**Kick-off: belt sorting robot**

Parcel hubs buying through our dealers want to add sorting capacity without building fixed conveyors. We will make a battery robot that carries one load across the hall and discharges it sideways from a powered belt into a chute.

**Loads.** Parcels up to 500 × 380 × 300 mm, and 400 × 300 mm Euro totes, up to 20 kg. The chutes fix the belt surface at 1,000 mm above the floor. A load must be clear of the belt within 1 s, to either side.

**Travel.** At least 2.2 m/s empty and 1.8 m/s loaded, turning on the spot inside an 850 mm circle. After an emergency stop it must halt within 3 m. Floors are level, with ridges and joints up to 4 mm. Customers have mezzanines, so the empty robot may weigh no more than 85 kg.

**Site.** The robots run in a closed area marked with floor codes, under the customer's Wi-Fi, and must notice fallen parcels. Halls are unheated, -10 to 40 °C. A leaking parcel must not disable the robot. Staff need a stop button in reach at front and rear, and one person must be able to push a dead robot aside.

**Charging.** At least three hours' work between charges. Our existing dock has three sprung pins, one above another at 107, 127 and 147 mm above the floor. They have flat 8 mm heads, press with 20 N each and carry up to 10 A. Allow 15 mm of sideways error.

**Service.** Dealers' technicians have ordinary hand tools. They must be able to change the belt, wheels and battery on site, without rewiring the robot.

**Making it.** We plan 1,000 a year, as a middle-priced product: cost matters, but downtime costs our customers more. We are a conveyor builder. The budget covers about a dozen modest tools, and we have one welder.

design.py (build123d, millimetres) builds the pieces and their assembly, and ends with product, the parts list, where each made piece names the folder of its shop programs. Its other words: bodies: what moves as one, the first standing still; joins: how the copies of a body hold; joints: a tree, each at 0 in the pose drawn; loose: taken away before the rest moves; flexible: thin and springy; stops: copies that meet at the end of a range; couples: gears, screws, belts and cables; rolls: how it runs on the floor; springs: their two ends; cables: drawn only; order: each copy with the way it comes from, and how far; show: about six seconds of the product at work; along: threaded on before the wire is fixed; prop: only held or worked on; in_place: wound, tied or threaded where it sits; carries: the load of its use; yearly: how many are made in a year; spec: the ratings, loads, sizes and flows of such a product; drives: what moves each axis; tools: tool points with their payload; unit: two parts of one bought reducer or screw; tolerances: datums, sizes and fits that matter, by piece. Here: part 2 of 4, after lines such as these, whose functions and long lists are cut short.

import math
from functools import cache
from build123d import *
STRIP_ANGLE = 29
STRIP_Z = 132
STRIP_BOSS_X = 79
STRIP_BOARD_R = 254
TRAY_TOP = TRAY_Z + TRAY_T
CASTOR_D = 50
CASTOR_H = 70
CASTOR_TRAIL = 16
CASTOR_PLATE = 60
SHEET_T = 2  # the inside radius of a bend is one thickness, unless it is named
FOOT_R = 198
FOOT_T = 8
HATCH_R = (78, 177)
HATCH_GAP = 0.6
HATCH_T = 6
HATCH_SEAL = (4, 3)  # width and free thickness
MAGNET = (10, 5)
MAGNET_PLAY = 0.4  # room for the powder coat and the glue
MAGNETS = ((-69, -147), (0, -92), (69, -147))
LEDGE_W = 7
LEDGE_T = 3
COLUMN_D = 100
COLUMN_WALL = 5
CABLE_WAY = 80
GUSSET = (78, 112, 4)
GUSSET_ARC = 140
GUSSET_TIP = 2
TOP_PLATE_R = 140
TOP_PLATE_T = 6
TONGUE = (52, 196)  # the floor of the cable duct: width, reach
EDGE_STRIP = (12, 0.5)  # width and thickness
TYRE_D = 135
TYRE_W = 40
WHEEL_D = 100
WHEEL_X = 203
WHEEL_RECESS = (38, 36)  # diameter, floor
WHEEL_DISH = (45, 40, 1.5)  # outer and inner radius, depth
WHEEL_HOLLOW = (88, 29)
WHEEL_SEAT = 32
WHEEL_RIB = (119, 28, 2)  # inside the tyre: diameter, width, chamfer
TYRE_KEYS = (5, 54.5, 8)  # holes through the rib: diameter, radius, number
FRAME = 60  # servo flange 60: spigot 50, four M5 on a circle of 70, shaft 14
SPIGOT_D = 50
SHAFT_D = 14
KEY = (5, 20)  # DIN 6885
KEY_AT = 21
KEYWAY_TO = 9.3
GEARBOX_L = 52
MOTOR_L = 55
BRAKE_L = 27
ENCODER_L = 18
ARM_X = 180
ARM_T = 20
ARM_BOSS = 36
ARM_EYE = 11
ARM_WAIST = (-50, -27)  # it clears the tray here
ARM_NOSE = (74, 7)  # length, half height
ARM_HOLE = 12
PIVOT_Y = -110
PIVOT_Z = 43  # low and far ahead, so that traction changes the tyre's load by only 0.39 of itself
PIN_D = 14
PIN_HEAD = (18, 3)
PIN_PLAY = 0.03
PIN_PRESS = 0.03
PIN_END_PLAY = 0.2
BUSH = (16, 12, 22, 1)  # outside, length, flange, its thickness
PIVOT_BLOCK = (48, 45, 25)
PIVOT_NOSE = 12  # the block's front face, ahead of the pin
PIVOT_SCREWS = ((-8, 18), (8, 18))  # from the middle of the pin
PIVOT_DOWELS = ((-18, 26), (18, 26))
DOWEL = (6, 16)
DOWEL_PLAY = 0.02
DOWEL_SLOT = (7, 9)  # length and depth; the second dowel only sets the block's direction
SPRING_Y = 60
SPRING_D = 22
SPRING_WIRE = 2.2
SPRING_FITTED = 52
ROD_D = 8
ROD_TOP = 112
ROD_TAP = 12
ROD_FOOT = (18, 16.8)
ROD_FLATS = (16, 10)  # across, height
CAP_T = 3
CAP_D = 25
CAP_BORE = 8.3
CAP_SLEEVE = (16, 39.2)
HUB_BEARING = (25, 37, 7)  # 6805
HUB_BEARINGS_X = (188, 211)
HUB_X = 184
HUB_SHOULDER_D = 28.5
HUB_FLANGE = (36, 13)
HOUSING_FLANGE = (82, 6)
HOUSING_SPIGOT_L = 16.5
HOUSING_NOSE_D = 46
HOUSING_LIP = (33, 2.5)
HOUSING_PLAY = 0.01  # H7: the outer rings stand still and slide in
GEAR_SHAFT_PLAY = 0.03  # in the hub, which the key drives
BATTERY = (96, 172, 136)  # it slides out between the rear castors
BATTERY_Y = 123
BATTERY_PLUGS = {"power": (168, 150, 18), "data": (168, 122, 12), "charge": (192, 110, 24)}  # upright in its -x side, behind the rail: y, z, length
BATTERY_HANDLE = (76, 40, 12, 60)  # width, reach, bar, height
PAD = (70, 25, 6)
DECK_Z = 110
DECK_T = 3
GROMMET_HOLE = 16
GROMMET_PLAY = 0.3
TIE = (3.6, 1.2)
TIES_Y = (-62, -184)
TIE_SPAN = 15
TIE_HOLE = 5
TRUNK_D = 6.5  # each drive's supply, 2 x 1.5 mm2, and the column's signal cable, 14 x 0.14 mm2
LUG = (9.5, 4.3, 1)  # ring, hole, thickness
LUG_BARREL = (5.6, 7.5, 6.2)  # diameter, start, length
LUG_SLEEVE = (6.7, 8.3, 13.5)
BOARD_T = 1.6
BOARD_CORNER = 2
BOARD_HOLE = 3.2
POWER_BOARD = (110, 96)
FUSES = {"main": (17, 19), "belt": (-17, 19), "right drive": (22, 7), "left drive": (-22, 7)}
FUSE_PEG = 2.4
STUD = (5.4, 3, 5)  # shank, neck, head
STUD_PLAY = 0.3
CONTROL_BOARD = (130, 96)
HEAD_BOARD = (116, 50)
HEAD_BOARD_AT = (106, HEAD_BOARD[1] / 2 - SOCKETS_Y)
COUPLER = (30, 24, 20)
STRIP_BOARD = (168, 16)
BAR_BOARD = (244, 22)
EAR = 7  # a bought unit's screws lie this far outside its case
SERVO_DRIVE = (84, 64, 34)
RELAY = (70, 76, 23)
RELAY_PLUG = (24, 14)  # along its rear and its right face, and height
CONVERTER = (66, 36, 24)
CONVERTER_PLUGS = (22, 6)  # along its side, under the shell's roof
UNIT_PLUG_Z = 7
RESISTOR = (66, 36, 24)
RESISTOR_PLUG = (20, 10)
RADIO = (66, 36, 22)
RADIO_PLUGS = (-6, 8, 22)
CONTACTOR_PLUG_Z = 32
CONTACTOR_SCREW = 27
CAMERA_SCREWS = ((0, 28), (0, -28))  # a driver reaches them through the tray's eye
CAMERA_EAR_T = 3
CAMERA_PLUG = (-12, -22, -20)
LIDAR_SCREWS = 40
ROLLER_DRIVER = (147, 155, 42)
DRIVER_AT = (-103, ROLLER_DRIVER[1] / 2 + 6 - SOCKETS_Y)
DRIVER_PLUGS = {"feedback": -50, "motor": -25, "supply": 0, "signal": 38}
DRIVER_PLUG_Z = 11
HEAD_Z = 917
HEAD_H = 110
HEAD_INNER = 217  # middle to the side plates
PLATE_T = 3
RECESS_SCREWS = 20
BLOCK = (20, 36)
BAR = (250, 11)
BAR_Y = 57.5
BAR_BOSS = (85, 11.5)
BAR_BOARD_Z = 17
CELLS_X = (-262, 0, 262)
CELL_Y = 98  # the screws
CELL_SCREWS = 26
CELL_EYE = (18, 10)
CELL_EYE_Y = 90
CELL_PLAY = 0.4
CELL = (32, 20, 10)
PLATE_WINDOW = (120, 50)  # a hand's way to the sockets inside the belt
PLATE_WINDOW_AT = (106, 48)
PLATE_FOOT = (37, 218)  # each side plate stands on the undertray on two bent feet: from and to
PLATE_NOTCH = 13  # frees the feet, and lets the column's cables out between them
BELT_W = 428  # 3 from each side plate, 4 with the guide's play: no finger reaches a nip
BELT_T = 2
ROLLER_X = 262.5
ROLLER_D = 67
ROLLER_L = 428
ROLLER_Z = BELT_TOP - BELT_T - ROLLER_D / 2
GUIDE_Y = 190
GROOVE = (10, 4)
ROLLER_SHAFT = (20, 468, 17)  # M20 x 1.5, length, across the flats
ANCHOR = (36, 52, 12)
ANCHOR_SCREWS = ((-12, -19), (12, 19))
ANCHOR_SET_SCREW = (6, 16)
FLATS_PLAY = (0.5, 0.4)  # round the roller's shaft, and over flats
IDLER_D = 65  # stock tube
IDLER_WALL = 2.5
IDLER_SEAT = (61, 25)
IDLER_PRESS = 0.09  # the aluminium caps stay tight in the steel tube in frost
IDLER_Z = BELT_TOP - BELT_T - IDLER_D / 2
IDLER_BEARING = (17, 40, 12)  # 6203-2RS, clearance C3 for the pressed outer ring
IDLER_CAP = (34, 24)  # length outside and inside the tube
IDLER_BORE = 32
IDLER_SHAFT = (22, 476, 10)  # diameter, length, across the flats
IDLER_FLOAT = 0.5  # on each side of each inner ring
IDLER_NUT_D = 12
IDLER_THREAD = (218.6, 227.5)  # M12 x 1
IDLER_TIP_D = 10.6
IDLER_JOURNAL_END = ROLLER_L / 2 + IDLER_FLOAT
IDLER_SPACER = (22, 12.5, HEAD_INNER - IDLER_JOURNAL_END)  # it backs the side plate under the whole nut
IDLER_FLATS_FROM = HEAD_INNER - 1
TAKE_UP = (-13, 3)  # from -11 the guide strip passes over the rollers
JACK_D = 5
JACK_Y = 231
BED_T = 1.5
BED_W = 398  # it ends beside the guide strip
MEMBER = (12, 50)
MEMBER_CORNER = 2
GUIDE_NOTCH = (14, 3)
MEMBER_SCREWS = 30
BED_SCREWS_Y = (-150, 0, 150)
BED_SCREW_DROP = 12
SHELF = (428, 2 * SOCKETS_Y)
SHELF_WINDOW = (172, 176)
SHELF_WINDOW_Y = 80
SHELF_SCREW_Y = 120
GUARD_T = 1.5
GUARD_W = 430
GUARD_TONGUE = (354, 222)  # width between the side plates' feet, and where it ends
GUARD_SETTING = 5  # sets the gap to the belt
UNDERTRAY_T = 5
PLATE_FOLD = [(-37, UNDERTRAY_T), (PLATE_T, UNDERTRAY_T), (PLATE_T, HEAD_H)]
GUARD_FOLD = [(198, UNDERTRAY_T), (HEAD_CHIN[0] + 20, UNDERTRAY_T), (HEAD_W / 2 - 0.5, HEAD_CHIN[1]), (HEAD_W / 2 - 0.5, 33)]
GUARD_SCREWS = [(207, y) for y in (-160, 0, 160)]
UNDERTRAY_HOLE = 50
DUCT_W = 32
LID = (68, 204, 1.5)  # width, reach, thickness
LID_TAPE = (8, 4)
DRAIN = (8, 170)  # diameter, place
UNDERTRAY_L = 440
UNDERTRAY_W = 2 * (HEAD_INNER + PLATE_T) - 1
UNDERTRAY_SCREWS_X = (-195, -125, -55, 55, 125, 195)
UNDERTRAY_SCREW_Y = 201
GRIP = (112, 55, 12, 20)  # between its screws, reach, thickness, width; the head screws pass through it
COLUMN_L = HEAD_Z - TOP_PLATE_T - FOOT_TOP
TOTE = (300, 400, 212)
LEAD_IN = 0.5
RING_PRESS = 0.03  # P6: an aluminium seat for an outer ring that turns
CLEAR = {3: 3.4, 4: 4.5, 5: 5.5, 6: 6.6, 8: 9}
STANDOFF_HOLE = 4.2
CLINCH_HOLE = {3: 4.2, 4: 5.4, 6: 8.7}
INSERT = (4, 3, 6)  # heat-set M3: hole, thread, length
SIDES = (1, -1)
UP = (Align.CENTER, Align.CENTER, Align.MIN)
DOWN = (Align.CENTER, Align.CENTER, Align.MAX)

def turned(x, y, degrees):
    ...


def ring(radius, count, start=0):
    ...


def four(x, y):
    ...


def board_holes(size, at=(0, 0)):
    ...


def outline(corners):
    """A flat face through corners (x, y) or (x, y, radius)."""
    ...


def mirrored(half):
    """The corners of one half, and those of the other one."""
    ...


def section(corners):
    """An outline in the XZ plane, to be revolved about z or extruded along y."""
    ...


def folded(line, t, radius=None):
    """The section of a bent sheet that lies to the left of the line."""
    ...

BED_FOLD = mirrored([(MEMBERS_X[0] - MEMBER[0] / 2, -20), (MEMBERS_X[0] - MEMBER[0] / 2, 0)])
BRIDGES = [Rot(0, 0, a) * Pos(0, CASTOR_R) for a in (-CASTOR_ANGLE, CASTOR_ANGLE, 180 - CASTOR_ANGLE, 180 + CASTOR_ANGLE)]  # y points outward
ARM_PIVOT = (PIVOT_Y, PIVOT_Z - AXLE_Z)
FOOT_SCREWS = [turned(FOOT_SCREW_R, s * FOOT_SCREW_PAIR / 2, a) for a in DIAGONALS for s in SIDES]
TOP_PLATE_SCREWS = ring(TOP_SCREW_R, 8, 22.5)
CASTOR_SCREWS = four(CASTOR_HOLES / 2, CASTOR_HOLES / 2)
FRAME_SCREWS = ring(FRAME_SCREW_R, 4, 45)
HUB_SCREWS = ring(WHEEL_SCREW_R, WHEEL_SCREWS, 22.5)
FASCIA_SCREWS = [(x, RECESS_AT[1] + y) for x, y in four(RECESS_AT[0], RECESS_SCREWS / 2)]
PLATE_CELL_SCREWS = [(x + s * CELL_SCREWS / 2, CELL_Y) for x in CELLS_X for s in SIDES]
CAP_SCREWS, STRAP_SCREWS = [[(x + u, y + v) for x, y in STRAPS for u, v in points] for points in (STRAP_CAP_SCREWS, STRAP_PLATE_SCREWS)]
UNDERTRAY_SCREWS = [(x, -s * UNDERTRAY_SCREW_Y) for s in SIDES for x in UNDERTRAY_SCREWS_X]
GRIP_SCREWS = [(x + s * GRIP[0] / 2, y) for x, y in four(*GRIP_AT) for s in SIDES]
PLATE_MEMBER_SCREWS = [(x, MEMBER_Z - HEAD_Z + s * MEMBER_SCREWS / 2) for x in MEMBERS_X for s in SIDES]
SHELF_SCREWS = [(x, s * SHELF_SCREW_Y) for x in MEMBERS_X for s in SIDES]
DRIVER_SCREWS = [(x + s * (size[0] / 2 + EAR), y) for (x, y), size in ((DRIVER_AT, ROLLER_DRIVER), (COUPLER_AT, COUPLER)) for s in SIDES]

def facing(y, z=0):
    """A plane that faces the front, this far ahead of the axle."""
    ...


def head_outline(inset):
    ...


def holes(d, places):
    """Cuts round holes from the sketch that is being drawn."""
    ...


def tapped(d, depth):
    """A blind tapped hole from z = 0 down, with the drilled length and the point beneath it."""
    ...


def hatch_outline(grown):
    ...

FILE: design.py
def make_foot_plate():
    with BuildPart() as plate:
        with BuildSketch():
            Circle(FOOT_R)
            add(hatch_outline(0), mode=Mode.SUBTRACT)
            holes(CABLE_WAY, [(0, 0)])
            holes(CLEAR[6], FOOT_SCREWS)
        extrude(amount=FOOT_T)
    return plate.part


def make_hatch():
    with BuildPart() as hatch:
        with BuildSketch():
            add(hatch_outline(-HATCH_GAP))
            with Locations((0, -HATCH_R[1])):
                RectangleRounded(16, 5, 1, mode=Mode.SUBTRACT)  # notch to lever it up
        extrude(amount=HATCH_T)
    return hatch.part


def make_hatch_ledge():
    with BuildPart() as ledge:
        with BuildSketch():
            add(hatch_outline(LEDGE_W))
            add(hatch_outline(-LEDGE_W), mode=Mode.SUBTRACT)
            with Locations(*MAGNETS):
                SlotOverall(3 * MAGNET[0], MAGNET[0] + 8)
            holes(MAGNET[0] + MAGNET_PLAY, MAGNETS)
        extrude(amount=LEDGE_T)
    return ledge.part


def make_hatch_seal():
    """Soft self-adhesive EPDM foam at its free thickness; the magnets draw the steel hatch down on it by a third"""
    with BuildPart() as seal:
        with BuildSketch():
            add(hatch_outline(HATCH_SEAL[0] - LEDGE_W))
            add(hatch_outline(-LEDGE_W), mode=Mode.SUBTRACT)
        extrude(amount=HATCH_SEAL[1])
    return seal.part


def make_column():
    with BuildPart() as column:
        Cylinder(COLUMN_D / 2, COLUMN_L, align=UP)
        Hole(COLUMN_D / 2 - COLUMN_WALL)
    return column.part


def make_gusset():
    with BuildPart() as gusset:
        with BuildSketch():
            with BuildLine():
                Polyline((GUSSET_TIP, GUSSET[1]), (0, GUSSET[1]), (0, 0), (GUSSET[0], 0), (GUSSET[0], GUSSET_TIP))
                RadiusArc((GUSSET[0], GUSSET_TIP), (GUSSET_TIP, GUSSET[1]), GUSSET_ARC)
            make_face()
        extrude(amount=GUSSET[2])
    return gusset.part


def make_top_plate():
    with BuildPart() as plate:
        with BuildSketch():
            Circle(TOP_PLATE_R)
            RectangleRounded(*TONGUE, 6, align=(Align.CENTER, Align.MAX))
            holes(TIE_HOLE, [(s * TIE_SPAN / 2, y) for y in TIES_Y for s in SIDES])
            holes(CABLE_WAY, [(0, 0)])
            holes(CLEAR[6], TOP_PLATE_SCREWS)
        extrude(amount=TOP_PLATE_T)
    return plate.part


# Wheel drives


def make_swing_arm():
    """y points up, on both sides of the robot."""
    x, y = ARM_PIVOT
    with BuildPart() as arm:
        with BuildSketch():
            half = [(*ARM_NOSE, 3), (ARM_BOSS, ARM_NOSE[1], 8), (ARM_BOSS, ARM_BOSS, 12)]
            eye = [(-ARM_BOSS, ARM_BOSS, 20), (x - ARM_EYE, y + ARM_EYE, 12), (x - ARM_EYE, y - ARM_EYE, 10), (x + ARM_EYE, y - ARM_EYE, 20), (*ARM_WAIST, 10), (-ARM_BOSS, -ARM_BOSS, 12)]
            add(outline([*half, *eye, *[(u, -v, r) for u, v, r in half[::-1]]]))
            holes(SPIGOT_D, [(0, 0)])
            holes(PIN_D, [ARM_PIVOT])
            holes(CLEAR[5], FRAME_SCREWS)
        extrude(amount=ARM_T)
        chamfer([e for e in arm.edges().filter_by(GeomType.CIRCLE) if e.is_closed and e.radius > 5], LEAD_IN)
        with Locations(Location((SPRING_Y, 0, ARM_T / 2), (90, 0, 0))):
            Hole(ARM_HOLE / 2)
    return arm.part


def dowel_slot():
    with BuildSketch() as slot:
        with Locations(PIVOT_DOWELS[1]):
            SlotOverall(DOWEL_SLOT[0], DOWEL[0] + DOWEL_PLAY)
    return slot.face()


def make_pivot_block():
    """The pin runs along x, over the origin."""
    with BuildPart() as block:
        with Locations((0, -PIVOT_NOSE)):
            Box(*PIVOT_BLOCK, align=(Align.CENTER, Align.MIN, Align.MIN))
        extrude(dowel_slot(), DOWEL_SLOT[1], mode=Mode.SUBTRACT)
        chamfer(block.faces().sort_by(Axis.Z)[0].inner_wires()[0].edges(), LEAD_IN)
        with Locations(*[Location((s * PIVOT_BLOCK[0] / 2, 0, PIVOT_Z - TRAY_TOP), (0, 90 * s, 0)) for s in SIDES]):
            CounterSinkHole(BUSH[0] / 2, BUSH[0] / 2 + BUSH[3], PIVOT_BLOCK[0] / 2, 90)
        with Locations(*PIVOT_SCREWS):
            Hole(CLEAR[6] / 2)
        with Locations(*[Location(p, (180, 0, 0)) for p in PIVOT_DOWELS]):
            CounterSinkHole((DOWEL[0] + DOWEL_PLAY) / 2, DOWEL[0] / 2 + LEAD_IN, PIVOT_BLOCK[2], 90)
    return block.part


PIN_R = (PIN_D - PIN_PLAY) / 2
PIN_SEAT_R = (PIN_D + PIN_PRESS) / 2
PIN_GROOVE = (13.4, ARM_T + PIVOT_BLOCK[0] + 2 * BUSH[3] + PIN_END_PLAY, 1.1)  # DIN 471 14 x 1: diameter, start, width
PIN_L = PIN_GROOVE[1] + 3.8
PIN_PROFILE = [(PIN_HEAD[0] / 2, -PIN_HEAD[1]), (PIN_HEAD[0] / 2, 0), (PIN_SEAT_R, 0), (PIN_SEAT_R, ARM_T - 1), (PIN_R, ARM_T), (PIN_R, PIN_L - 0.8), (PIN_R - 0.8, PIN_L)]


def groove(d, start, width, mouth):
    """The section of a circlip's groove, from its floor to the diameter mouth."""
    return section([(d / 2, start), (mouth / 2, start), (mouth / 2, start + width), (d / 2, start + width)])


def solid_profile(outside, inside=None):
    """The section between two turned profiles of (radius, z), both with z rising."""
    return section([*outside, *(inside or [(0, outside[0][1]), (0, outside[-1][1])])[::-1]])


def make_pivot_pin():
    with BuildPart() as pin:
        revolve(solid_profile(PIN_PROFILE))
        revolve(groove(*PIN_GROOVE, PIN_HEAD[0]), mode=Mode.SUBTRACT)
    return pin.part


ROD_PROFILE = [(ROD_FOOT[0] / 2, 0), (ROD_FOOT[0] / 2, ROD_FOOT[1]), (ROD_D / 2, ROD_FOOT[1]), (ROD_D / 2, ROD_TOP - 1), (ROD_D / 2 - 1, ROD_TOP)]


def make_spring_post():
    with BuildPart() as post:
        revolve(solid_profile(ROD_PROFILE))
        add(Rot(180, 0, 0) * tapped(6, ROD_TAP), mode=Mode.SUBTRACT)
        with GridLocations(0, ROD_FLATS[0] + 4, 1, 2):
            Box(ROD_FOOT[0], 4, ROD_FLATS[1], align=UP, mode=Mode.SUBTRACT)  # a spanner holds it against the lock nut
    return post.part


CAP_PROFILE = [(CAP_D / 2, -CAP_T), (CAP_D / 2, 0), (CAP_SLEEVE[0] / 2, 0), (CAP_SLEEVE[0] / 2, CAP_SLEEVE[1] - 0.5), (CAP_SLEEVE[0] / 2 - 0.5, CAP_SLEEVE[1])]


def make_spring_cap():
    with BuildPart() as cap:
        revolve(solid_profile(CAP_PROFILE))
        Hole(CAP_BORE / 2)
    return cap.part


def tube(outside, inside, length):
    with BuildPart() as piece:
        Cylinder(outside / 2, length, align=UP)
        Hole(inside / 2)
    return piece.part


def make_wheel_spring():
    return tube(SPRING_D, SPRING_D - 2 * SPRING_WIRE, SPRING_FITTED)


HUB_SEAT_L = HUB_BEARINGS_X[1] + HUB_BEARING[2] - HUB_X
HUB_L = WHEEL_X + WHEEL_SEAT - HUB_X
HUB_SEAT_R = (HUB_BEARING[0] + 0.01) / 2  # k5
HUB_GROOVE = (23.9, HUB_BEARINGS_X[0] - HUB_X - 1.3, 1.3)  # DIN 471 25 x 1.2
HUB_PROFILE = [(HUB_SEAT_R - 0.5, 0), (HUB_SEAT_R, 0.5), (HUB_SEAT_R, HUB_SEAT_L), (HUB_SHOULDER_D / 2, HUB_SEAT_L), (HUB_SHOULDER_D / 2, HUB_L - HUB_FLANGE[1]),
               (HUB_FLANGE[0] / 2 - 0.02, HUB_L - HUB_FLANGE[1]), (HUB_FLANGE[0] / 2 - 0.02, HUB_L - 0.6), (HUB_FLANGE[0] / 2 - 0.62, HUB_L)]
HUB_BORE = [(SHAFT_D / 2 + 0.5, 0), (SHAFT_D / 2, 0.5), (SHAFT_D / 2, HUB_L)]


def make_wheel_hub():
    with BuildPart() as hub:
        revolve(solid_profile(HUB_PROFILE, HUB_BORE))
        revolve(groove(*HUB_GROOVE, HUB_SHOULDER_D), mode=Mode.SUBTRACT)
        Box(KEYWAY_TO, KEY[0], HUB_L, align=(Align.MIN, Align.CENTER, Align.MIN), mode=Mode.SUBTRACT)
        with Locations(*[(x, y, HUB_L) for x, y in HUB_SCREWS]):
            add(tapped(4, 9.5), mode=Mode.SUBTRACT)
    return hub.part


HOUSING_X = ARM_X + ARM_T
HOUSING_SEAT = HUB_BEARINGS_X[1] + HUB_BEARING[2] - HOUSING_X
HOUSING_END = HOUSING_SEAT + HOUSING_LIP[1]
HOUSING_GROOVE = (39, HUB_BEARINGS_X[1] - HOUSING_X - 1.6, 1.6)  # DIN 472 37 x 1.5
HOUSING_PROFILE = [(SPIGOT_D / 2 - 0.52, -HOUSING_SPIGOT_L), (SPIGOT_D / 2 - 0.02, 0.5 - HOUSING_SPIGOT_L), (SPIGOT_D / 2 - 0.02, 0), (HOUSING_FLANGE[0] / 2, 0),
                   (HOUSING_FLANGE[0] / 2, HOUSING_FLANGE[1]), (HOUSING_NOSE_D / 2, HOUSING_FLANGE[1]), (HOUSING_NOSE_D / 2, HOUSING_END - 1), (HOUSING_NOSE_D / 2 - 1, HOUSING_END)]
HOUSING_R = (HUB_BEARING[1] + HOUSING_PLAY) / 2
HOUSING_BORE = [(HOUSING_R + LEAD_IN, -HOUSING_SPIGOT_L), (HOUSING_R, LEAD_IN - HOUSING_SPIGOT_L), (HOUSING_R, HOUSING_SEAT), (HOUSING_LIP[0] / 2, HOUSING_SEAT), (HOUSING_LIP[0] / 2, HOUSING_END)]


def make_bearing_housing():
    with BuildPart() as housing:
        revolve(solid_profile(HOUSING_PROFILE, HOUSING_BORE))
        revolve(groove(*HOUSING_GROOVE, HOUSING_LIP[0]), mode=Mode.SUBTRACT)
        with Locations(*FRAME_SCREWS):
            Hole(CLEAR[5] / 2)
    return housing.part


SPACER = (28, 25.2, HUB_BEARINGS_X[1] - HUB_BEARINGS_X[0] - HUB_BEARING[2])


def spacer_bore(inside, length):
    return [(inside / 2, 0), (inside / 2, length - 0.3), (inside / 2 + 0.3, length)]


def spacer(outside, inside, length):
    with BuildPart() as sleeve:
        revolve(solid_profile([(outside / 2, 0), (outside / 2, length)], spacer_bore(inside, length)))
    return sleeve.part


def make_bearing_spacer():
    return spacer(*SPACER)


TYRE_SIDE = (TYRE_W - WHEEL_RIB[1]) / 2
WHEEL_FLANK = [(WHEEL_D / 2, 0), (WHEEL_D / 2, TYRE_SIDE), (WHEEL_RIB[0] / 2 - WHEEL_RIB[2], TYRE_SIDE), (WHEEL_RIB[0] / 2, TYRE_SIDE + WHEEL_RIB[2])]
WHEEL_PROFILE = WHEEL_FLANK + [(r, TYRE_W - z) for r, z in WHEEL_FLANK[::-1]]
WHEEL_BACK = [(WHEEL_HOLLOW[0] / 2 + 1, 0), (WHEEL_HOLLOW[0] / 2, 1), (WHEEL_HOLLOW[0] / 2, WHEEL_HOLLOW[1] - 3), (WHEEL_HOLLOW[0] / 2 - 3, WHEEL_HOLLOW[1]),
              (HUB_FLANGE[0] / 2 + 0.5, WHEEL_HOLLOW[1]), (HUB_FLANGE[0] / 2, WHEEL_HOLLOW[1] + 0.5), (HUB_FLANGE[0] / 2, WHEEL_SEAT), (0, WHEEL_SEAT)]
WHEEL_FACE = [(WHEEL_DISH[0], TYRE_W), (WHEEL_DISH[1], TYRE_W - WHEEL_DISH[2]), (WHEEL_RECESS[0] / 2 + 1.5, TYRE_W - WHEEL_DISH[2]), (WHEEL_RECESS[0] / 2, WHEEL_RECESS[1]), (0, WHEEL_RECESS[1])]


def make_wheel():
    with BuildPart() as wheel:
        revolve(section(WHEEL_PROFILE + WHEEL_FACE + WHEEL_BACK[::-1]))
        with Locations(*HUB_SCREWS):
            Hole(CLEAR[4] / 2)
        with PolarLocations(*TYRE_KEYS[1:]):
            Hole(TYRE_KEYS[0] / 2)
    return wheel.part


def make_tyre():
    """Moulded round the wheel's rib and through its holes, which carry the torque."""
    with BuildPart() as tyre:
        revolve(section([(TYRE_D / 2, 0, 6), (TYRE_D / 2, TYRE_W, 6), *WHEEL_PROFILE[::-1]]))
        with Locations((0, 0, TYRE_W / 2)), PolarLocations(*TYRE_KEYS[1:]):
            Cylinder(TYRE_KEYS[0] / 2, WHEEL_RIB[1] + 2)
    return tyre.part

# Head frame and idler


def make_side_plate():
    """The front one; x points outward. Its feet come away with it, and leave nothing in the belt's way."""
    with BuildPart() as plate:
        extrude(folded([*PLATE_FOLD[:2], (PLATE_T, PLATE_NOTCH)], PLATE_T), PLATE_FOOT[1], both=True)
        Box(HEAD_H, 2 * PLATE_FOOT[0], HEAD_H, mode=Mode.SUBTRACT)
        with Locations(*[(UNDERTRAY_SCREW_Y - HEAD_INNER, y) for y in UNDERTRAY_SCREWS_X]):
            Hole(5 / 2)
        with BuildSketch(Plane.YZ):
            add(head_outline(0.4))
            Rectangle(2 * (PLATE_FOOT[1] + PLATE_T), 2 * PLATE_NOTCH, mode=Mode.SUBTRACT)
            with Locations((-ROLLER_X, ROLLER_Z - HEAD_Z)):
                add(roller_hole(), mode=Mode.SUBTRACT)
            holes(5, [(x - ROLLER_X, y + ROLLER_Z - HEAD_Z) for x, y in ANCHOR_SCREWS])
            with Locations((ROLLER_X + sum(TAKE_UP) / 2, IDLER_Z - HEAD_Z)):
                RectangleRounded(IDLER_NUT_D + TAKE_UP[1] - TAKE_UP[0], IDLER_SHAFT[2] + FLATS_PLAY[1], 2, mode=Mode.SUBTRACT)
            holes(CLEAR[5], PLATE_MEMBER_SCREWS)
            holes(CLEAR[4], FASCIA_SCREWS)
            holes(4, STRAP_SCREWS)
            holes(CLEAR[3], PLATE_CELL_SCREWS)
            with Locations(*[(x, CELL_EYE_Y) for x in CELLS_X]):
                RectangleRounded(*CELL_EYE, 2, mode=Mode.SUBTRACT)
            with Locations(*[(s * PLATE_WINDOW_AT[0], PLATE_WINDOW_AT[1]) for s in SIDES]):
                RectangleRounded(*PLATE_WINDOW, 8, mode=Mode.SUBTRACT)
        extrude(amount=PLATE_T)
    return plate.part


def make_rear_side_plate():
    with BuildPart() as plate:
        mirror(make_side_plate(), about=Plane.YZ)
    return plate.part


def flatted(d, across):
    with BuildSketch() as shape:
        Circle(d / 2)
        Rectangle(2 * d, across, mode=Mode.INTERSECT)
    return shape.face()


def roller_hole():
    return flatted(ROLLER_SHAFT[0] + FLATS_PLAY[0], ROLLER_SHAFT[2] + FLATS_PLAY[1])


def make_roller_anchor():
    """Its set screw presses the shaft's upper flat on the hole's, so that the torque reverses without play."""
    with BuildPart() as anchor:
        with BuildSketch():
            RectangleRounded(*ANCHOR[:2], 4)
            add(Pos(0, -FLATS_PLAY[1] / 2) * roller_hole(), mode=Mode.SUBTRACT)
            holes(CLEAR[5], ANCHOR_SCREWS)
        extrude(amount=ANCHOR[2])
        with Locations(Location((0, 0, ANCHOR[2] / 2), (90, 0, 0))):
            Cylinder(ANCHOR_SET_SCREW[0] / 2, ANCHOR[1], align=UP, mode=Mode.SUBTRACT)
    return anchor.part


def make_cross_member():
    with BuildPart() as member:
        Box(MEMBER[0], 2 * HEAD_INNER, MEMBER[1])
        fillet(member.edges().filter_by(Axis.Y), MEMBER_CORNER)
        with Locations(*[Location((0, y, z), (-90 if y > 0 else 90, 0, 0)) for y, z in four(HEAD_INNER, MEMBER_SCREWS / 2)]):
            add(tapped(5, 15), mode=Mode.SUBTRACT)
        with Locations(*[Location((0, s * SHELF_SCREW_Y, -MEMBER[1] / 2), (180, 0, 0)) for s in SIDES]):
            add(tapped(4, 10), mode=Mode.SUBTRACT)
        with Locations(*[Location((0, y, MEMBER[1] / 2 - BED_SCREW_DROP), (0, 90, 0)) for y in BED_SCREWS_Y]):
            Hole(4 / 2)
        with Locations((0, GUIDE_Y, MEMBER[1] / 2)):
            Box(2 * MEMBER[0], *GUIDE_NOTCH, align=DOWN, mode=Mode.SUBTRACT)
    return member.part


def make_slider_bed():
    with BuildPart() as bed:
        extrude(Pos(0, GUIDE_Y - GUIDE_NOTCH[0] / 2) * folded(BED_FOLD, BED_T), BED_W)
        with Locations(*[Location((0, y, -BED_SCREW_DROP), (0, 90, 0)) for y in BED_SCREWS_Y]):
            Hole(CLEAR[4] / 2)
    return bed.part


def make_shelf():
    with BuildPart() as shelf:
        with BuildSketch():
            RectangleRounded(*SHELF, 5)
            with Locations((DRIVER_AT[0], SHELF_WINDOW_Y)):
                RectangleRounded(*SHELF_WINDOW, 10, mode=Mode.SUBTRACT)
            holes(CLEAR[4], SHELF_SCREWS)
            holes(CLINCH_HOLE[4], DRIVER_SCREWS)
            holes(STANDOFF_HOLE, board_holes(HEAD_BOARD, HEAD_BOARD_AT))
        extrude(amount=SHEET_T)
    return shelf.part


def make_undertray():
    with BuildPart() as tray:
        with BuildSketch():
            RectangleRounded(UNDERTRAY_L, UNDERTRAY_W, 2)
            holes(UNDERTRAY_HOLE, [(0, 0)])
            holes(CLINCH_HOLE[6], TOP_PLATE_SCREWS)
            holes(DRAIN[0], four(DRAIN[1], DRAIN[1]))
            holes(CLEAR[5], UNDERTRAY_SCREWS)
            holes(CLEAR[6], GRIP_SCREWS)
            with Locations(*[(s * x, y) for x, y in GUARD_SCREWS for s in SIDES]):
                SlotCenterToCenter(GUARD_SETTING, CLEAR[4], mode=Mode.SUBTRACT)
            Rectangle(DUCT_W, UNDERTRAY_W, align=(Align.CENTER, Align.MAX), mode=Mode.SUBTRACT)  # the cables lie in this slot, on the top plate's tongue
        extrude(amount=UNDERTRAY_T)
    return tray.part


def lid_outline(inset):
    """Its front end moves out by the inset, which leaves the tape open there."""
    half = LID[0] / 2 - inset
    return outline(mirrored([(half, -LID[1] - inset, 2), (half, half, 20 - inset)]))


def make_duct_lid():
    """It keeps the belt off the cables, and what leaks from a parcel out of the column"""
    with BuildPart() as lid:
        extrude(lid_outline(0), LID[2])
    return lid.part


def make_lid_tape():
    """Closed-cell foam, adhesive on both faces"""
    with BuildPart() as tape:
        extrude(lid_outline(0) - lid_outline(LID_TAPE[0]), LID_TAPE[1])
    return tape.part


def make_end_guard():
    with BuildPart() as guard:
        extrude(folded(GUARD_FOLD, GUARD_T), GUARD_W / 2, both=True)
        with GridLocations(0, GUARD_TONGUE[0] + 50, 1, 2):
            Box(2 * GUARD_TONGUE[1], 50, HEAD_H, mode=Mode.SUBTRACT)
        with Locations(*GUARD_SCREWS):
            Hole(CLINCH_HOLE[4] / 2)
    return guard.part


def make_fascia_block():
    with BuildPart() as block:
        Box(BLOCK[0], BLOCK[1], BLOCK[0], align=UP)
        with GridLocations(0, RECESS_SCREWS, 1, 2):
            Hole(4 / 2)
    return block.part


IDLER_TUBE_L = ROLLER_L - 2 * IDLER_CAP[0]
IDLER_PLUG_R = (IDLER_SEAT[0] + IDLER_PRESS) / 2
GROOVE_AT = ROLLER_L / 2 - GUIDE_Y
IDLER_CAP_PROFILE = [(IDLER_D / 2 - 0.5, 0), (IDLER_D / 2, 0.5), (IDLER_D / 2, IDLER_CAP[0]), (IDLER_PLUG_R, IDLER_CAP[0]), (IDLER_PLUG_R, sum(IDLER_CAP) - 1), (IDLER_PLUG_R - 0.5, sum(IDLER_CAP))]
IDLER_CAP_R = (IDLER_BEARING[1] - RING_PRESS) / 2
IDLER_CAP_BORE = [(IDLER_CAP_R + LEAD_IN, 0), (IDLER_CAP_R, LEAD_IN), (IDLER_CAP_R, IDLER_BEARING[2]), (IDLER_BORE / 2, IDLER_BEARING[2]), (IDLER_BORE / 2, sum(IDLER_CAP))]
IDLER_SHOULDER = ROLLER_L / 2 - IDLER_BEARING[2] - IDLER_FLOAT
IDLER_JOURNAL_R = (IDLER_BEARING[0] - 0.02) / 2  # the inner rings float; the nuts clamp side plates and spacers to the journals' ends
IDLER_SHAFT_END = [(IDLER_SHAFT[0] / 2, IDLER_SHOULDER), (IDLER_JOURNAL_R, IDLER_SHOULDER), (IDLER_JOURNAL_R, IDLER_JOURNAL_END - 0.3), (IDLER_JOURNAL_R - 0.3, IDLER_JOURNAL_END),
                   (IDLER_NUT_D / 2, IDLER_JOURNAL_END), (IDLER_NUT_D / 2, IDLER_THREAD[1] - 0.7),
                   (IDLER_TIP_D / 2, IDLER_THREAD[1]), (IDLER_TIP_D / 2, IDLER_SHAFT[1] / 2 - 0.5), (IDLER_TIP_D / 2 - 0.5, IDLER_SHAFT[1] / 2)]


def make_idler_tube():
    with BuildPart() as idler:
        add(tube(IDLER_D, IDLER_D - 2 * IDLER_WALL, IDLER_TUBE_L))
        with Locations(Rot(180, 0, 0), Pos(0, 0, IDLER_TUBE_L)):
            CounterSinkHole(IDLER_SEAT[0] / 2, IDLER_SEAT[0] / 2 + LEAD_IN, IDLER_SEAT[1], 90)
    return idler.part


def make_idler_cap():
    with BuildPart() as cap:
        revolve(solid_profile(IDLER_CAP_PROFILE, IDLER_CAP_BORE))
        revolve(groove(IDLER_D - 2 * GROOVE[1], GROOVE_AT - GROOVE[0] / 2, GROOVE[0], IDLER_D + 2), mode=Mode.SUBTRACT)
    return cap.part


def make_idler_shaft():
    with BuildPart() as shaft:
        revolve(solid_profile([(r, s * z) for s in (-1, 1) for r, z in IDLER_SHAFT_END[::s]]))
        with Locations(*[(0, y, z) for y, z in four(IDLER_SHAFT[2] / 2 + 5, IDLER_FLATS_FROM + 15)]):
            Box(20, 10, 30, mode=Mode.SUBTRACT)  # flats that ride in the side plates' slots
        with Locations(*[Location((0, 0, s * JACK_Y), (0, 90, 0)) for s in SIDES]):
            Hole(JACK_D / 2)
    return shaft.part


def make_idler_spacer():
    return spacer(*IDLER_SPACER)


# Boards


def board(size, screws):
    with BuildPart() as bare:
        with BuildSketch():
            RectangleRounded(*size, BOARD_CORNER)
            holes(BOARD_HOLE, screws)
        extrude(amount=BOARD_T)
    return bare.part


STRIP_BOARD_HOLES = [(s * STRIP_BOSS_X, 0) for s in SIDES]
BAR_BOARD_RISE = BAR_BOARD[1] / 2 - BAR[1] / 2  # the board's middle above its row of lamps
BAR_BOARD_HOLES = [(s * BAR_BOSS[0], BAR_BOSS[1] - BAR_BOARD_RISE) for s in SIDES]


def make_power_board():
    with BuildPart() as bare:
        add(board(POWER_BOARD, board_holes(POWER_BOARD)))
        with Locations(*FUSES.values()):
            Hole(FUSE_PEG / 2)
    return bare.part


def make_control_board():
    return board(CONTROL_BOARD, board_holes(CONTROL_BOARD))


def make_head_board():
    return board(HEAD_BOARD, board_holes(HEAD_BOARD))


def make_strip_board():
    return board(STRIP_BOARD, STRIP_BOARD_HOLES)


def make_bar_board():
    return board(BAR_BOARD, BAR_BOARD_HOLES)


# Standard parts


def hexagon(across, z=0):
    return Pos(0, 0, z) * outline(ring(across / math.sqrt(3), 6))


def shank(d, length):
    return [(0, -length), (d / 2 - 0.5, -length), (d / 2, 0.5 - length)]


@cache
def make_cap_screw(d, length):
    head, key = {4: (7, 3), 5: (8.5, 4), 6: (10, 5), 8: (13, 6)}[d]
    with BuildPart() as screw:
        revolve(section([*shank(d, length), (d / 2, 0), (head / 2, 0), (head / 2, 0.9 * d), (head / 2 - 0.1 * d, d), (0, d)]))
        extrude(hexagon(key, d), -0.55 * d, mode=Mode.SUBTRACT)
    return screw.part


@cache
def make_button_screw(d, length):
    head, key = {3: (5.7, 2), 4: (7.6, 2.5), 5: (9.5, 3), 6: (10.5, 4)}[d]
    with BuildPart() as screw:
        revolve(section([*shank(d, length), (d / 2, 0), (head / 2, 0), (head / 2, 0.08 * d), (0.36 * head, 0.55 * d, 0.5 * d), (0, 0.55 * d)]))
        extrude(hexagon(key, 0.55 * d), -0.33 * d, mode=Mode.SUBTRACT)
    return screw.part


@cache
def make_sunk_screw(d, length):
    with BuildPart() as screw:
        revolve(section([*shank(d, length), (d / 2, -0.62 * d), (1.12 * d, 0), (0, 0)]))
        extrude(hexagon(2 * d / 3), -0.44 * d, mode=Mode.SUBTRACT)
    return screw.part


@cache
def make_set_screw(d, length):
    with BuildPart() as screw:
        revolve(section([*shank(d, length), (d / 2, 0), (0, 0)]))
        extrude(hexagon(d / 2), -0.6 * d, mode=Mode.SUBTRACT)
    return screw.part


@cache
def make_tapping_screw(d, length):
    with BuildPart() as screw:
        revolve(section([(0, -length), (0.1 * d, -length), (d / 2, 0.8 * d - length), (d / 2, 0), (0.95 * d, 0), (0.95 * d, 0.83 * d, 0.4 * d), (0, 0.83 * d)]))
        with Locations(Pos(0, 0, 0.83 * d), Location((0, 0, 0.83 * d), (0, 0, 90))):
            Box(d, 0.22 * d, 0.9 * d, mode=Mode.SUBTRACT)
    return screw.part


@cache
def make_nut(d, across, height, collar=0):
    with BuildPart() as nut:
        extrude(hexagon(across), height)
        revolve(section([(0, 0), (across / 2, 0), (0.6 * across, 0.06 * across), (0.6 * across, height - 0.06 * across), (across / 2, height), (0, height)]), mode=Mode.INTERSECT)
        Cylinder(0.46 * across, height + collar, align=UP)
        Hole(d / 2)
    return nut.part


@cache
def make_clinch_nut(d):
    body, height = {3: (6.3, 1.5), 4: (7.9, 2), 6: (11, 4)}[d]
    with BuildPart() as nut:
        Cylinder(body / 2, height, align=UP)
        Cylinder(CLINCH_HOLE[d] / 2, 0.9, align=DOWN)
        Hole(d / 2)
    return nut.part


def make_carrier_stud():
    """The deck lies from z = 0 down."""
    (seat, neck, head), gap = [d / 2 for d in STUD], SHEET_T + STUD_PLAY
    with BuildPart() as stud:
        revolve(solid_profile([(seat, -DECK_T), (seat, 0), (neck, 0), (neck, gap), (head, gap), (head, gap + 1), (head - 0.7, gap + 1.7)]))
    return stud.part


def make_dowel():
    with BuildPart() as dowel:
        Cylinder(DOWEL[0] / 2, DOWEL[1], align=UP)
        chamfer(dowel.edges().filter_by(GeomType.CIRCLE), 0.6)
    return dowel.part


def make_magnet():
    with BuildPart() as magnet:
        Cylinder(MAGNET[0] / 2, MAGNET[1], align=UP)
        chamfer(magnet.edges().filter_by(GeomType.CIRCLE), 0.2)
    return magnet.part


def make_insert():
    with BuildPart() as insert:
        Cylinder(INSERT[0] / 2, INSERT[2], align=DOWN)
        Hole(INSERT[1] / 2)
    return insert.part


def make_deck_leg():
    with BuildPart() as leg:
        extrude(hexagon(8), DECK_Z - TRAY_TOP)
        Cylinder(5 / 2, 8, align=DOWN)
        with Locations((0, 0, DECK_Z - TRAY_TOP)):
            Hole(5 / 2, 12)
    return leg.part


def bearing_rings(bore, outside, width):
    parting = bore + 0.32 * (outside - bore)
    return tube(parting, bore, width), tube(outside, parting + 0.06, width)


def shaft_circlip(seat, t, width, lug, hole, lug_width, gap):
    """DIN 471, sprung into its groove."""
    inner, across = seat / 2, gap / 2 + lug_width / 2
    with BuildPart() as clip:
        with BuildSketch() as flat:
            with Locations((0, 0.2 * width)):
                Circle(inner + 0.8 * width)
            with Locations((-across, -0.6 * inner), (across, -0.6 * inner)):
                Rectangle(lug_width, inner + lug, align=(Align.CENTER, Align.MAX))
            Circle(inner + lug, mode=Mode.INTERSECT)
            Circle(inner, mode=Mode.SUBTRACT)
            Rectangle(gap, inner + 2 * lug, align=(Align.CENTER, Align.MAX), mode=Mode.SUBTRACT)
            fillet(flat.vertices(), 0.15 * width)
            holes(hole, [(s * across, -math.sqrt((inner + lug - hole) ** 2 - across**2)) for s in SIDES])
        extrude(amount=t)
    return clip.part


def make_pin_circlip():
    return shaft_circlip(PIN_GROOVE[0], 1, 2.1, 3.5, 1.7, 3.4, 3.3)


def make_hub_circlip():
    return shaft_circlip(HUB_GROOVE[0], 1.2, 3, 4.4, 2, 4, 4.2)


def make_housing_circlip():
    """DIN 472, sprung into its groove."""
    outer = HOUSING_GROOVE[0] / 2
    with BuildPart() as clip:
        with BuildSketch():
            Circle(outer)
            Circle(outer - 3.4, mode=Mode.SUBTRACT)
            with PolarLocations(outer - 2.6, 2, -18, 72):
                Circle(2.4)
                Circle(1.2, mode=Mode.SUBTRACT)
            Rectangle(outer, 5.6, align=(Align.MIN, Align.CENTER), mode=Mode.SUBTRACT)
        extrude(amount=1.5)
    return clip.part


def make_pivot_bush():
    with BuildPart() as bush:
        Cylinder(BUSH[2] / 2, BUSH[3], align=UP)
        Cylinder(BUSH[0] / 2, BUSH[1] - BUSH[3], align=DOWN)
        chamfer(bush.edges().sort_by(Axis.Z)[0], 0.4)
        Hole(PIN_D / 2 + 0.02)
    return bush.part


def make_key():
    """It lies as it does in the gearbox's shaft."""
    with BuildPart() as key:
        with BuildSketch(Plane((SHAFT_D / 2 - 3, 0, 0), (0, 0, 1), (1, 0, 0))):
            SlotOverall(KEY[1], KEY[0])
        extrude(amount=KEY[0])
    return key.part


def make_grommet():
    """A snap bush; the sheet lies from z = 0 down."""
    r, grip = GROMMET_HOLE / 2, DECK_T + GROMMET_PLAY
    with BuildPart() as grommet:
        revolve(section([(r - 1, 1.5, 0.6), (r + 1.5, 1.5, 0.6), (r + 1.5, 0), (r - 0.05, 0), (r - 0.05, -grip), (r + 0.35, -grip), (r - 0.3, -DECK_T - 3), (r - 1, -DECK_T - 3)]))
        with PolarLocations(0, 3):
            Box(3 * r, 1, DECK_T + 3, align=DOWN, mode=Mode.SUBTRACT)
    return grommet.part


def make_edge_strip():
    """It lies under the column's cables, and is turned down over the top plate's cut edge at both ends; the plate's top is z = 0"""
    width, t = EDGE_STRIP
    with BuildPart() as strip:
        for grown, mode in ((t, Mode.ADD), (0, Mode.SUBTRACT)):
            with BuildSketch(Plane.XY.offset(-TOP_PLATE_T)):
                Rectangle(width, TONGUE[1] + grown, align=(Align.CENTER, Align.MAX))
                Circle(CABLE_WAY / 2 - grown, mode=Mode.SUBTRACT)
            extrude(amount=TOP_PLATE_T + grown, mode=mode)
    return strip.part


def make_cable_tie():
    """Drawn closed through the top plate, whose top is z = 0, over two cables."""
    strap = lambda grown: section(mirrored([((TIE_SPAN - TIE[1]) / 2 + grown, -TOP_PLATE_T - grown, 0.5 + grown), ((TIE_SPAN - TIE[1]) / 2 + grown, EDGE_STRIP[1] + TRUNK_D + 0.1 + grown, 2 + grown)]))
    with BuildPart() as tie:
        extrude(strap(TIE[1]) - strap(0), TIE[0] / 2, both=True)
        with Locations((TIE_SPAN / 2 + 2.8, 0)):
            Box(6.4, 6.2, 4.6, align=UP)
    return tie.part


def make_foam_pad():
    """At its free thickness; the adhesive face is z = 0."""
    with BuildPart() as pad:
        Box(*PAD, align=DOWN)
    return pad.part


def make_ring_terminal():
    with BuildPart() as terminal:
        with BuildSketch():
            Circle(LUG[0] / 2)
            Rectangle(LUG_SLEEVE[1] - 0.2, 0.85 * LUG_BARREL[0], align=(Align.MIN, Align.CENTER))
            Circle(LUG[1] / 2, mode=Mode.SUBTRACT)
        extrude(amount=LUG[2])
        with BuildSketch(Plane.YZ.offset(LUG_BARREL[1])), Locations((0, LUG_BARREL[0] / 2)):
            Circle(LUG_BARREL[0] / 2)
            Circle(LUG_BARREL[0] / 2 - LUG[2], mode=Mode.SUBTRACT)
        extrude(amount=LUG_BARREL[2])
    return terminal.part


def make_terminal_sleeve():
    with BuildPart() as sleeve:
        with BuildSketch(Plane.YZ.offset(LUG_SLEEVE[1])), Locations((0, LUG_BARREL[0] / 2)):
            Circle(LUG_SLEEVE[0] / 2)
            Circle(LUG_BARREL[0] / 2 + 0.03, mode=Mode.SUBTRACT)
        extrude(amount=LUG_SLEEVE[2])
        fillet(sleeve.edges().filter_by(GeomType.CIRCLE).group_by(Axis.X)[-1].sort_by(SortBy.RADIUS)[-1], 0.2)
    return sleeve.part


# Bought units


def socket(at, way, width=12, along=None):
    """A keyed socket that stands 6 out of a case."""
    with BuildPart() as shell:
        Box(width, 10, 6, align=UP)
        with BuildSketch(Plane.XY.offset(6)):
            Trapezoid(width - 2, 8, 80)
        extrude(amount=-2, mode=Mode.SUBTRACT)
    return Plane(at, along or ((0, 1, 0) if way[0] else (1, 0, 0)), way) * shell.part


def plug_pocket(place):
    """A keyed socket that is sunk into a button's body; z points out of it."""
    with BuildPart() as pocket:
        with BuildSketch():
            Trapezoid(9, 6, 80)
        extrude(amount=3, both=True)
    return place * pocket.part


def cased_unit(size, sockets, fins=0):
    """An electronic unit in its case, with a screw ear at each end."""
    with BuildPart() as unit:
        Box(*size, align=UP)
        fillet(unit.edges().filter_by(Axis.Z), 3)
        Box(size[0] + 2 * EAR + 10, 20, SHEET_T, align=UP)
        with GridLocations(size[0] + 2 * EAR, 0, 2, 1):
            Hole(CLEAR[4] / 2)
        if fins:
            with Locations((0, 0, size[2])), GridLocations(9, 0, fins, 1):
                Box(6, size[1], 12, mode=Mode.SUBTRACT)
        add([socket(*s) for s in sockets])
    return unit.part


def make_servo_drive():
    return cased_unit(SERVO_DRIVE, [((x, s * SERVO_DRIVE[1] / 2, 18), (0, s, 0)) for x, s in ((-33, -1), (-11, -1), (11, -1), (33, -1), (0, 1))], 8)


def make_safety_relay():
    along, z = RELAY_PLUG
    return cased_unit(RELAY, [((along, RELAY[1] / 2, z), (0, 1, 0), 20), ((RELAY[0] / 2, along, z), (1, 0, 0))])


def make_converter():
    return cased_unit(CONVERTER, [((x, -CONVERTER[1] / 2, UNIT_PLUG_Z), (0, -1, 0)) for x in CONVERTER_PLUGS], 3)


def make_brake_resistor():
    return cased_unit(RESISTOR, [((*RESISTOR_PLUG, RESISTOR[2]), (0, 0, 1))], 3)


def make_coupler():
    return cased_unit(COUPLER, [((0, s * COUPLER[1] / 2, DRIVER_PLUG_Z), (0, s, 0), 20) for s in SIDES])


def make_radio():
    return cased_unit(RADIO, [((x, RADIO[1] / 2, UNIT_PLUG_Z), (0, 1, 0)) for x in RADIO_PLUGS])


def make_roller_driver():
    return cased_unit(ROLLER_DRIVER, [((x, -ROLLER_DRIVER[1] / 2, DRIVER_PLUG_Z), (0, -1, 0)) for x in DRIVER_PLUGS.values()], 14)


def make_contactor():
    with BuildPart() as contactor:
        Cylinder(20, 50, align=UP)
        fillet(contactor.edges().sort_by(Axis.Z)[-1], 3)
        Box(2 * CONTACTOR_SCREW + 12, 18, SHEET_T, align=UP)
        with GridLocations(2 * CONTACTOR_SCREW, 0, 2, 1):
            Hole(CLEAR[4] / 2)
        with GridLocations(20, 0, 2, 1):
            Cylinder(4, 56, align=UP)  # main terminals
        add(socket((0, -18, CONTACTOR_PLUG_Z), (0, -1, 0)))
    return contactor.part


def make_battery():
    with BuildPart() as battery:
        with BuildSketch():
            RectangleRounded(*BATTERY[:2], 8)
        extrude(amount=BATTERY[2])
        fillet(battery.edges().filter_by(Plane.XY), 3)
        add([socket((-BATTERY[0] / 2, y - BATTERY_Y, z - TRAY_TOP - SHEET_T), (-1, 0, 0), length, (0, 0, 1)) for y, z, length in BATTERY_PLUGS.values()])
        width, reach, bar, height = BATTERY_HANDLE
        with BuildSketch(Plane((0, BATTERY[1] / 2, height))):
            RectangleRounded(width, 2 * reach, bar)
            RectangleRounded(width - bar, 2 * reach - bar, bar / 2, mode=Mode.SUBTRACT)
        extrude(amount=bar)
    return battery.part


def make_lidar():
    with BuildPart() as lidar:
        Box(50, 50, 36, align=UP)
        fillet(lidar.edges().filter_by(Axis.Z), 6)
        revolve(section([(0, 36), (23, 36), (20, 60), (21, 60), (21, 70, 3), (0, 70)]))
        with GridLocations(LIDAR_SCREWS, 0, 2, 1):
            Hole(3 / 2, 7)
        add(socket((0, 25, 16), (0, 1, 0)))
    return lidar.part


def make_code_camera():
    with BuildPart() as camera:
        Box(44, 44, 30, align=DOWN)
        fillet(camera.edges().filter_by(Axis.Z), 3)
        revolve(section([(0, -30), (24, -30), (24, -38), (11, -38), (11, -43), (10, -43), (8, -39), (0, -39)]))  # ring light, hood and lens, each behind its own glass
        with BuildSketch():
            SlotCenterToCenter(math.dist(*CAMERA_SCREWS), 9, rotation=90)
            holes(CLEAR[3], CAMERA_SCREWS)
        extrude(amount=-CAMERA_EAR_T)
        add(socket(CAMERA_PLUG, (0, -1, 0)))
    return camera.part


def make_antenna():
    with BuildPart() as antenna:
        revolve(section([(0, -8), (3, -8), (3, 0), (5, 0), (4, 52, 3), (0, 52)]))
        extrude(hexagon(11), 5)
    return antenna.part


def motor_section():
    """The frame's square, with room for a screw at each corner."""
    with BuildSketch() as shape:
        Rectangle(FRAME, FRAME)
        with Locations(*four(FRAME / 2, FRAME / 2)):
            RectangleRounded(21, 21, 5, mode=Mode.SUBTRACT)
    return shape.face()


def make_motor_stator():
    with BuildPart() as stator:
        extrude(motor_section(), -MOTOR_L)
        with BuildSketch():
            RectangleRounded(FRAME, FRAME, 4)
            holes(CLEAR[5], FRAME_SCREWS)
        extrude(amount=-8)
        Cylinder(SPIGOT_D / 2 - 0.02, 3, align=UP)
        Hole(SHAFT_D / 2 + 0.05)
        with Locations((0, 0, -12)):
            Cylinder(15.4, MOTOR_L, align=DOWN, mode=Mode.SUBTRACT)
        add(socket((-FRAME / 2, 0, -33), (-1, 0, 0), 16))
    return stator.part


def make_motor_rotor():
    with BuildPart() as rotor:
        end, r = -MOTOR_L - BRAKE_L, SHAFT_D / 2
        magnets = [(r, -12.2), (15, -12.2), (15, 0.2 - MOTOR_L), (5, 0.2 - MOTOR_L)]
        brake_disc = [(5, end + 5), (21, end + 5), (21, end + 1), (4, end + 1)]
        code_disc = [(4, end - 6), (15, end - 6), (15, end - 7), (0, end - 7)]
        revolve(section([(0, 25), (r - 0.5, 25), (r, 24.5), *magnets, *brake_disc, *code_disc]))
    return rotor.part


def make_motor_brake():
    with BuildPart() as brake:
        extrude(motor_section(), BRAKE_L)
        Hole(5.05)
        Hole(22, 5.2)
    return brake.part


def make_motor_encoder():
    with BuildPart() as encoder:
        extrude(motor_section(), -ENCODER_L)
        Hole(16, 8)
        add(socket((-FRAME / 2, 0, -8), (-1, 0, 0)))
    return encoder.part


def make_gearbox_case():
    with BuildPart() as case:
        Cylinder(FRAME / 2 - 0.5, GEARBOX_L, align=DOWN)
        with BuildSketch(Plane.XY, Plane.XY.offset(12 - GEARBOX_L)):
            RectangleRounded(FRAME, FRAME, 4)
            holes(5, FRAME_SCREWS)
        extrude(amount=-12)
        Cylinder(SPIGOT_D / 2 - 0.02, 3, align=UP)
        room = [(SPIGOT_D / 2, -GEARBOX_L), (SPIGOT_D / 2, 3.5 - GEARBOX_L), (9, 3.5 - GEARBOX_L), (9, -46.2), (12.05, -46.2), (12.05, -24.2), (22.05, -24.2), (22.05, -7.8), (SHAFT_D / 2 + 0.05, -7.8), (SHAFT_D / 2 + 0.05, 3)]
        revolve(solid_profile(room), mode=Mode.SUBTRACT)
    return case.part


def make_gearbox_sun():
    with BuildPart() as sun:
        revolve(section([(SHAFT_D / 2, -46), (12, -46), (12, -24.4), (3, -24.4), (3, -12), (0, -12), (0, -26.5), (SHAFT_D / 2, -26.5)]))
    return sun.part


def make_gearbox_carrier():
    with BuildPart() as carrier:
        revolve(section([(0, -11.5), (3.2, -11.5), (3.2, -24), (22, -24), (22, -8), ((SHAFT_D - GEAR_SHAFT_PLAY) / 2, -8), ((SHAFT_D - GEAR_SHAFT_PLAY) / 2, 34.5), (SHAFT_D / 2 - 0.5, 35), (0, 35)]))
        add(Pos(0, 0, KEY_AT) * make_key(), mode=Mode.SUBTRACT)
    return carrier.part


def make_castor_plate():
    with BuildPart() as plate:
        with BuildSketch():
            RectangleRounded(CASTOR_PLATE, CASTOR_PLATE, 5)
            holes(6.2, CASTOR_SCREWS)
        extrude(amount=-2)
        revolve(section([(0, -2), (15, -2), (18.5, -5.8), (4, -5.8), (4, -12.2), (6, -12.2), (4, -14), (0, -14)]))  # upper race and king pin
    return plate.part


def make_castor_fork():
    axle = (-CASTOR_TRAIL, 0, CASTOR_D / 2 - CASTOR_H)
    with BuildPart() as fork:
        extrude(Rot(0, 0, 90) * folded(mirrored([(-12.5, -60), (-12.5, -12)]), 2), CASTOR_D, both=True)
        extrude(section([(20, -9), (20, -18), (3 - CASTOR_TRAIL, -54, 8), (-11 - CASTOR_TRAIL, -52, 6), (-20, -9)]), CASTOR_D, both=True, mode=Mode.INTERSECT)
        with Locations((0, 0, -10)):
            Cone(20, 18.5, 4, align=UP)  # lower race
            Hole(4.1, 5)
        with Locations(Location(axle, (90, 0, 0))):
            Cylinder(3, 35)
    return fork.part


def make_castor_wheel():
    with BuildPart() as wheel:
        revolve(section([(3.1, -12.3), (8, -12.3), (8, -10), (CASTOR_D / 2, -10, 3), (CASTOR_D / 2, 10, 3), (8, 10), (8, 12.3), (3.1, 12.3)]))
    return wheel.part


def make_roller_shaft():
    """The motor roller's shaft with its stator and the elbow of its leads."""
    with BuildPart() as shaft:
        extrude(flatted(ROLLER_SHAFT[0], ROLLER_SHAFT[2]), ROLLER_SHAFT[1] / 2, both=True)
        Cylinder(ROLLER_SHAFT[0] / 2, 2 * HEAD_INNER)
        Cylinder(27, 200)
        Cylinder(6, ROLLER_SHAFT[1] / 2 + 8, align=UP)
    return shaft.part

def make_roller_tube():
    """The motor roller's tube with its magnets and end caps."""
    with BuildPart() as roller:
        Cylinder(ROLLER_D / 2, ROLLER_L)
        chamfer(roller.edges().filter_by(GeomType.CIRCLE), 1)
        half = [(27.5, 100.3), (20, 100.3), (20, 104), (31, 104), (31, 178), (ROLLER_SHAFT[0] / 2 + 0.05, 178), (ROLLER_SHAFT[0] / 2 + 0.05, ROLLER_L / 2)]
        revolve(solid_profile([(r, s * z) for s in (-1, 1) for r, z in half[::s]]), mode=Mode.SUBTRACT)
        revolve(groove(ROLLER_D - 2 * GROOVE[1], -GUIDE_Y - GROOVE[0] / 2, GROOVE[0], ROLLER_D + 2), mode=Mode.SUBTRACT)
    return roller.part


def belt_loop(grown):
    """The line round both rollers, this far outside them; y = 0 is the top of the rollers."""
    big, small = ROLLER_D / 2, IDLER_D / 2
    lean = 2 * math.degrees(math.atan((big - small) / (2 * ROLLER_X)))
    at = lambda x, r, degrees: Vector(x, -r) + Vector(turned(r + grown, 0, degrees))
    with BuildSketch() as loop:
        with BuildLine():
            left = ThreePointArc(*[at(-ROLLER_X, big, a) for a in (90, 180, 270 + lean)])
            right = ThreePointArc(*[at(ROLLER_X, small, a) for a in (270 + lean, 0, 90)])
            Line(left @ 1, right @ 0)
            Line(right @ 1, left @ 0)
        make_face()
    return loop.face()


def make_belt():
    with BuildPart() as belt:
        extrude(belt_loop(BELT_T) - belt_loop(0), BELT_W / 2, both=True)
        extrude(Pos(0, 0, -GUIDE_Y) * (belt_loop(1) - belt_loop(1 - GROOVE[1])), GROOVE[0] / 2 - 1, both=True)  # guide strip
    return belt.part


def make_photocell():
    """Its screws lie on the x axis; the side plate's window locates its eye."""
    with BuildPart() as cell:
        with BuildSketch(), Locations((0, 5 - CELL[1] / 2)):
            RectangleRounded(*CELL[:2], 2)
        extrude(amount=CELL[2])
        with BuildSketch(), Locations((0, CELL_EYE_Y - CELL_Y)):
            RectangleRounded(CELL_EYE[0] - CELL_PLAY, CELL_EYE[1] - CELL_PLAY, 2)
        extrude(amount=1 - PLATE_T)
        with GridLocations(CELL_SCREWS, 0, 2, 1):
            Hole(3 / 2)
    return cell.part


def make_stop_body():
    with BuildPart() as body:
        revolve(section([(0, -26), (10, -26), (10, -11), (11, -11), (11, 0), (19, 0), (19, 8, 3), (9.1, 8), (9.1, -1), (0, -1)]))
        add(plug_pocket(Location((10, 0, -18), (0, 90, 0))), mode=Mode.SUBTRACT)
    return body.part


def make_stop_head():
    with BuildPart() as head:
        revolve(section([(0, 3), (9, 3), (9, 12), (15, 12, 1), (15, 23, 6), (0, 24)]))
    return head.part


def make_button_body():
    with BuildPart() as body:
        revolve(section([(0, -30), (8.5, -30), (8.5, -16), (9.5, -16), (9.5, 0), (11, 0), (11, 1.2), (10.2, 2), (7.35, 2), (7.35, -3), (0, -3)]))
        add(plug_pocket(Location((0, 0, -30), (180, 0, 0))), mode=Mode.SUBTRACT)
    return body.part


def make_button_cap():
    with BuildPart() as cap:
        revolve(section([(0, -0.5), (7.25, -0.5), (7.25, 2.3, 0.3), (0, 2.3)]))
    return cap.part


def make_lifting_grip():
    """A bow handle that hangs from z = 0."""
    span, reach, t, width = GRIP
    with BuildPart() as grip:
        extrude(folded(mirrored([(-(span + t) / 2, 0), (-(span + t) / 2, -reach)]), t), width / 2, both=True)
        with GridLocations(span, 0, 2, 1):
            Cylinder(6 / 2, 13, align=DOWN, mode=Mode.SUBTRACT)
    return grip.part


def make_tote():
    width, length, height = TOTE
    with BuildPart() as tote:
        Box(width - 24, length - 24, height, align=UP)
        with BuildSketch(*[Plane.XY.offset(z) for z in (0, 146, 180, height - 4)]):  # belts of ribs
            RectangleRounded(width, length, 10)
        extrude(amount=4)
        with BuildSketch():  # corner feet
            with Locations(*four(width / 2 - 18, length / 2 - 18)):
                RectangleRounded(36, 36, 10)
        extrude(amount=80)
        for z, across, along in ((0, (116, 132), (166, 182)), (146, (0, 66), (40, 110))):  # upright ribs
            with Locations(*[(s * x, 0, z) for x in across for s in SIDES]):
                Box(3, length, height - z, align=UP)
            with Locations(*[(0, s * y, z) for y in along for s in SIDES]):
                Box(width, 3, height - z, align=UP)
        with BuildSketch(*[Plane.XZ.offset(s * (length / 2 - 8)) for s in SIDES]):  # humps of the lid
            with Locations(*[(s * 66, height - 38) for s in SIDES]):
                Circle(54)
            split(bisect_by=Plane((0, height), z_dir=(0, 1, 0)))
        extrude(amount=5, both=True)
        with Locations(*[(x, y, height) for along in (50, 140) for x, y in four(width / 2 - 10, along)]):  # knuckles of the lid
            Cylinder(9, 60, rotation=(90, 0, 0))
        with Locations((0, 0, 4)):
            Box(width - 30, length - 30, height - 8, align=UP, mode=Mode.SUBTRACT)
        with BuildSketch(facing(0, 169)):  # hand holes with their grips, and a row of vents
            RectangleRounded(124, 34, 5)
            with Locations((0, 220)):
                Circle(210, mode=Mode.SUBTRACT)
            with Locations((0, -144)), GridLocations(56, 0, 4, 1):
                Circle(2)
        extrude(amount=length, both=True, mode=Mode.SUBTRACT)
    return tote.part


# Places

FLIP = Rot(180, 0, 0)
ENDS = (Rot(0, 0, 0), Rot(0, 0, 180))  # front, rear
FACES = [end * facing(HEAD_INNER, HEAD_Z).location for end in ENDS]
PLATES = [Location((0, -s * HEAD_INNER, HEAD_Z), (0, 0, -90)) for s in SIDES]
CASTORS = [Pos(0, 0, CASTOR_H) * bridge for bridge in BRIDGES]
SWIVELS = [Pos(castor.position) for castor in CASTORS]
PIVOTS = [Plane((s * (ARM_X + ARM_T), PIVOT_Y, PIVOT_Z), (0, 1, 0), (-s, 0, 0)).location for s in SIDES]  # z points inward from under the pin's head
ROLLER = facing(0, ROLLER_Z).location * Pos(-ROLLER_X, 0)
ANCHORS = [ROLLER * Pos(0, 0, z) for z in (HEAD_INNER + PLATE_T, -HEAD_INNER - PLATE_T - ANCHOR[2])]
IDLER = facing(0, IDLER_Z).location * Pos(ROLLER_X, 0)
IDLER_ENDS = [IDLER * turn * Pos(0, 0, -ROLLER_L / 2) for turn in (FLIP, ENDS[0])]
STRIPS = [Rot(0, 0, s * STRIP_ANGLE) for s in SIDES]
STRIP_BOARDS = [strip * facing(STRIP_BOARD_R - BOARD_T, STRIP_Z).location for strip in STRIPS]
BAR_BOARDS = [face * Pos(0, BAR_Y + BAR_BOARD_RISE, BAR_BOARD_Z - BOARD_T) for face in FACES]
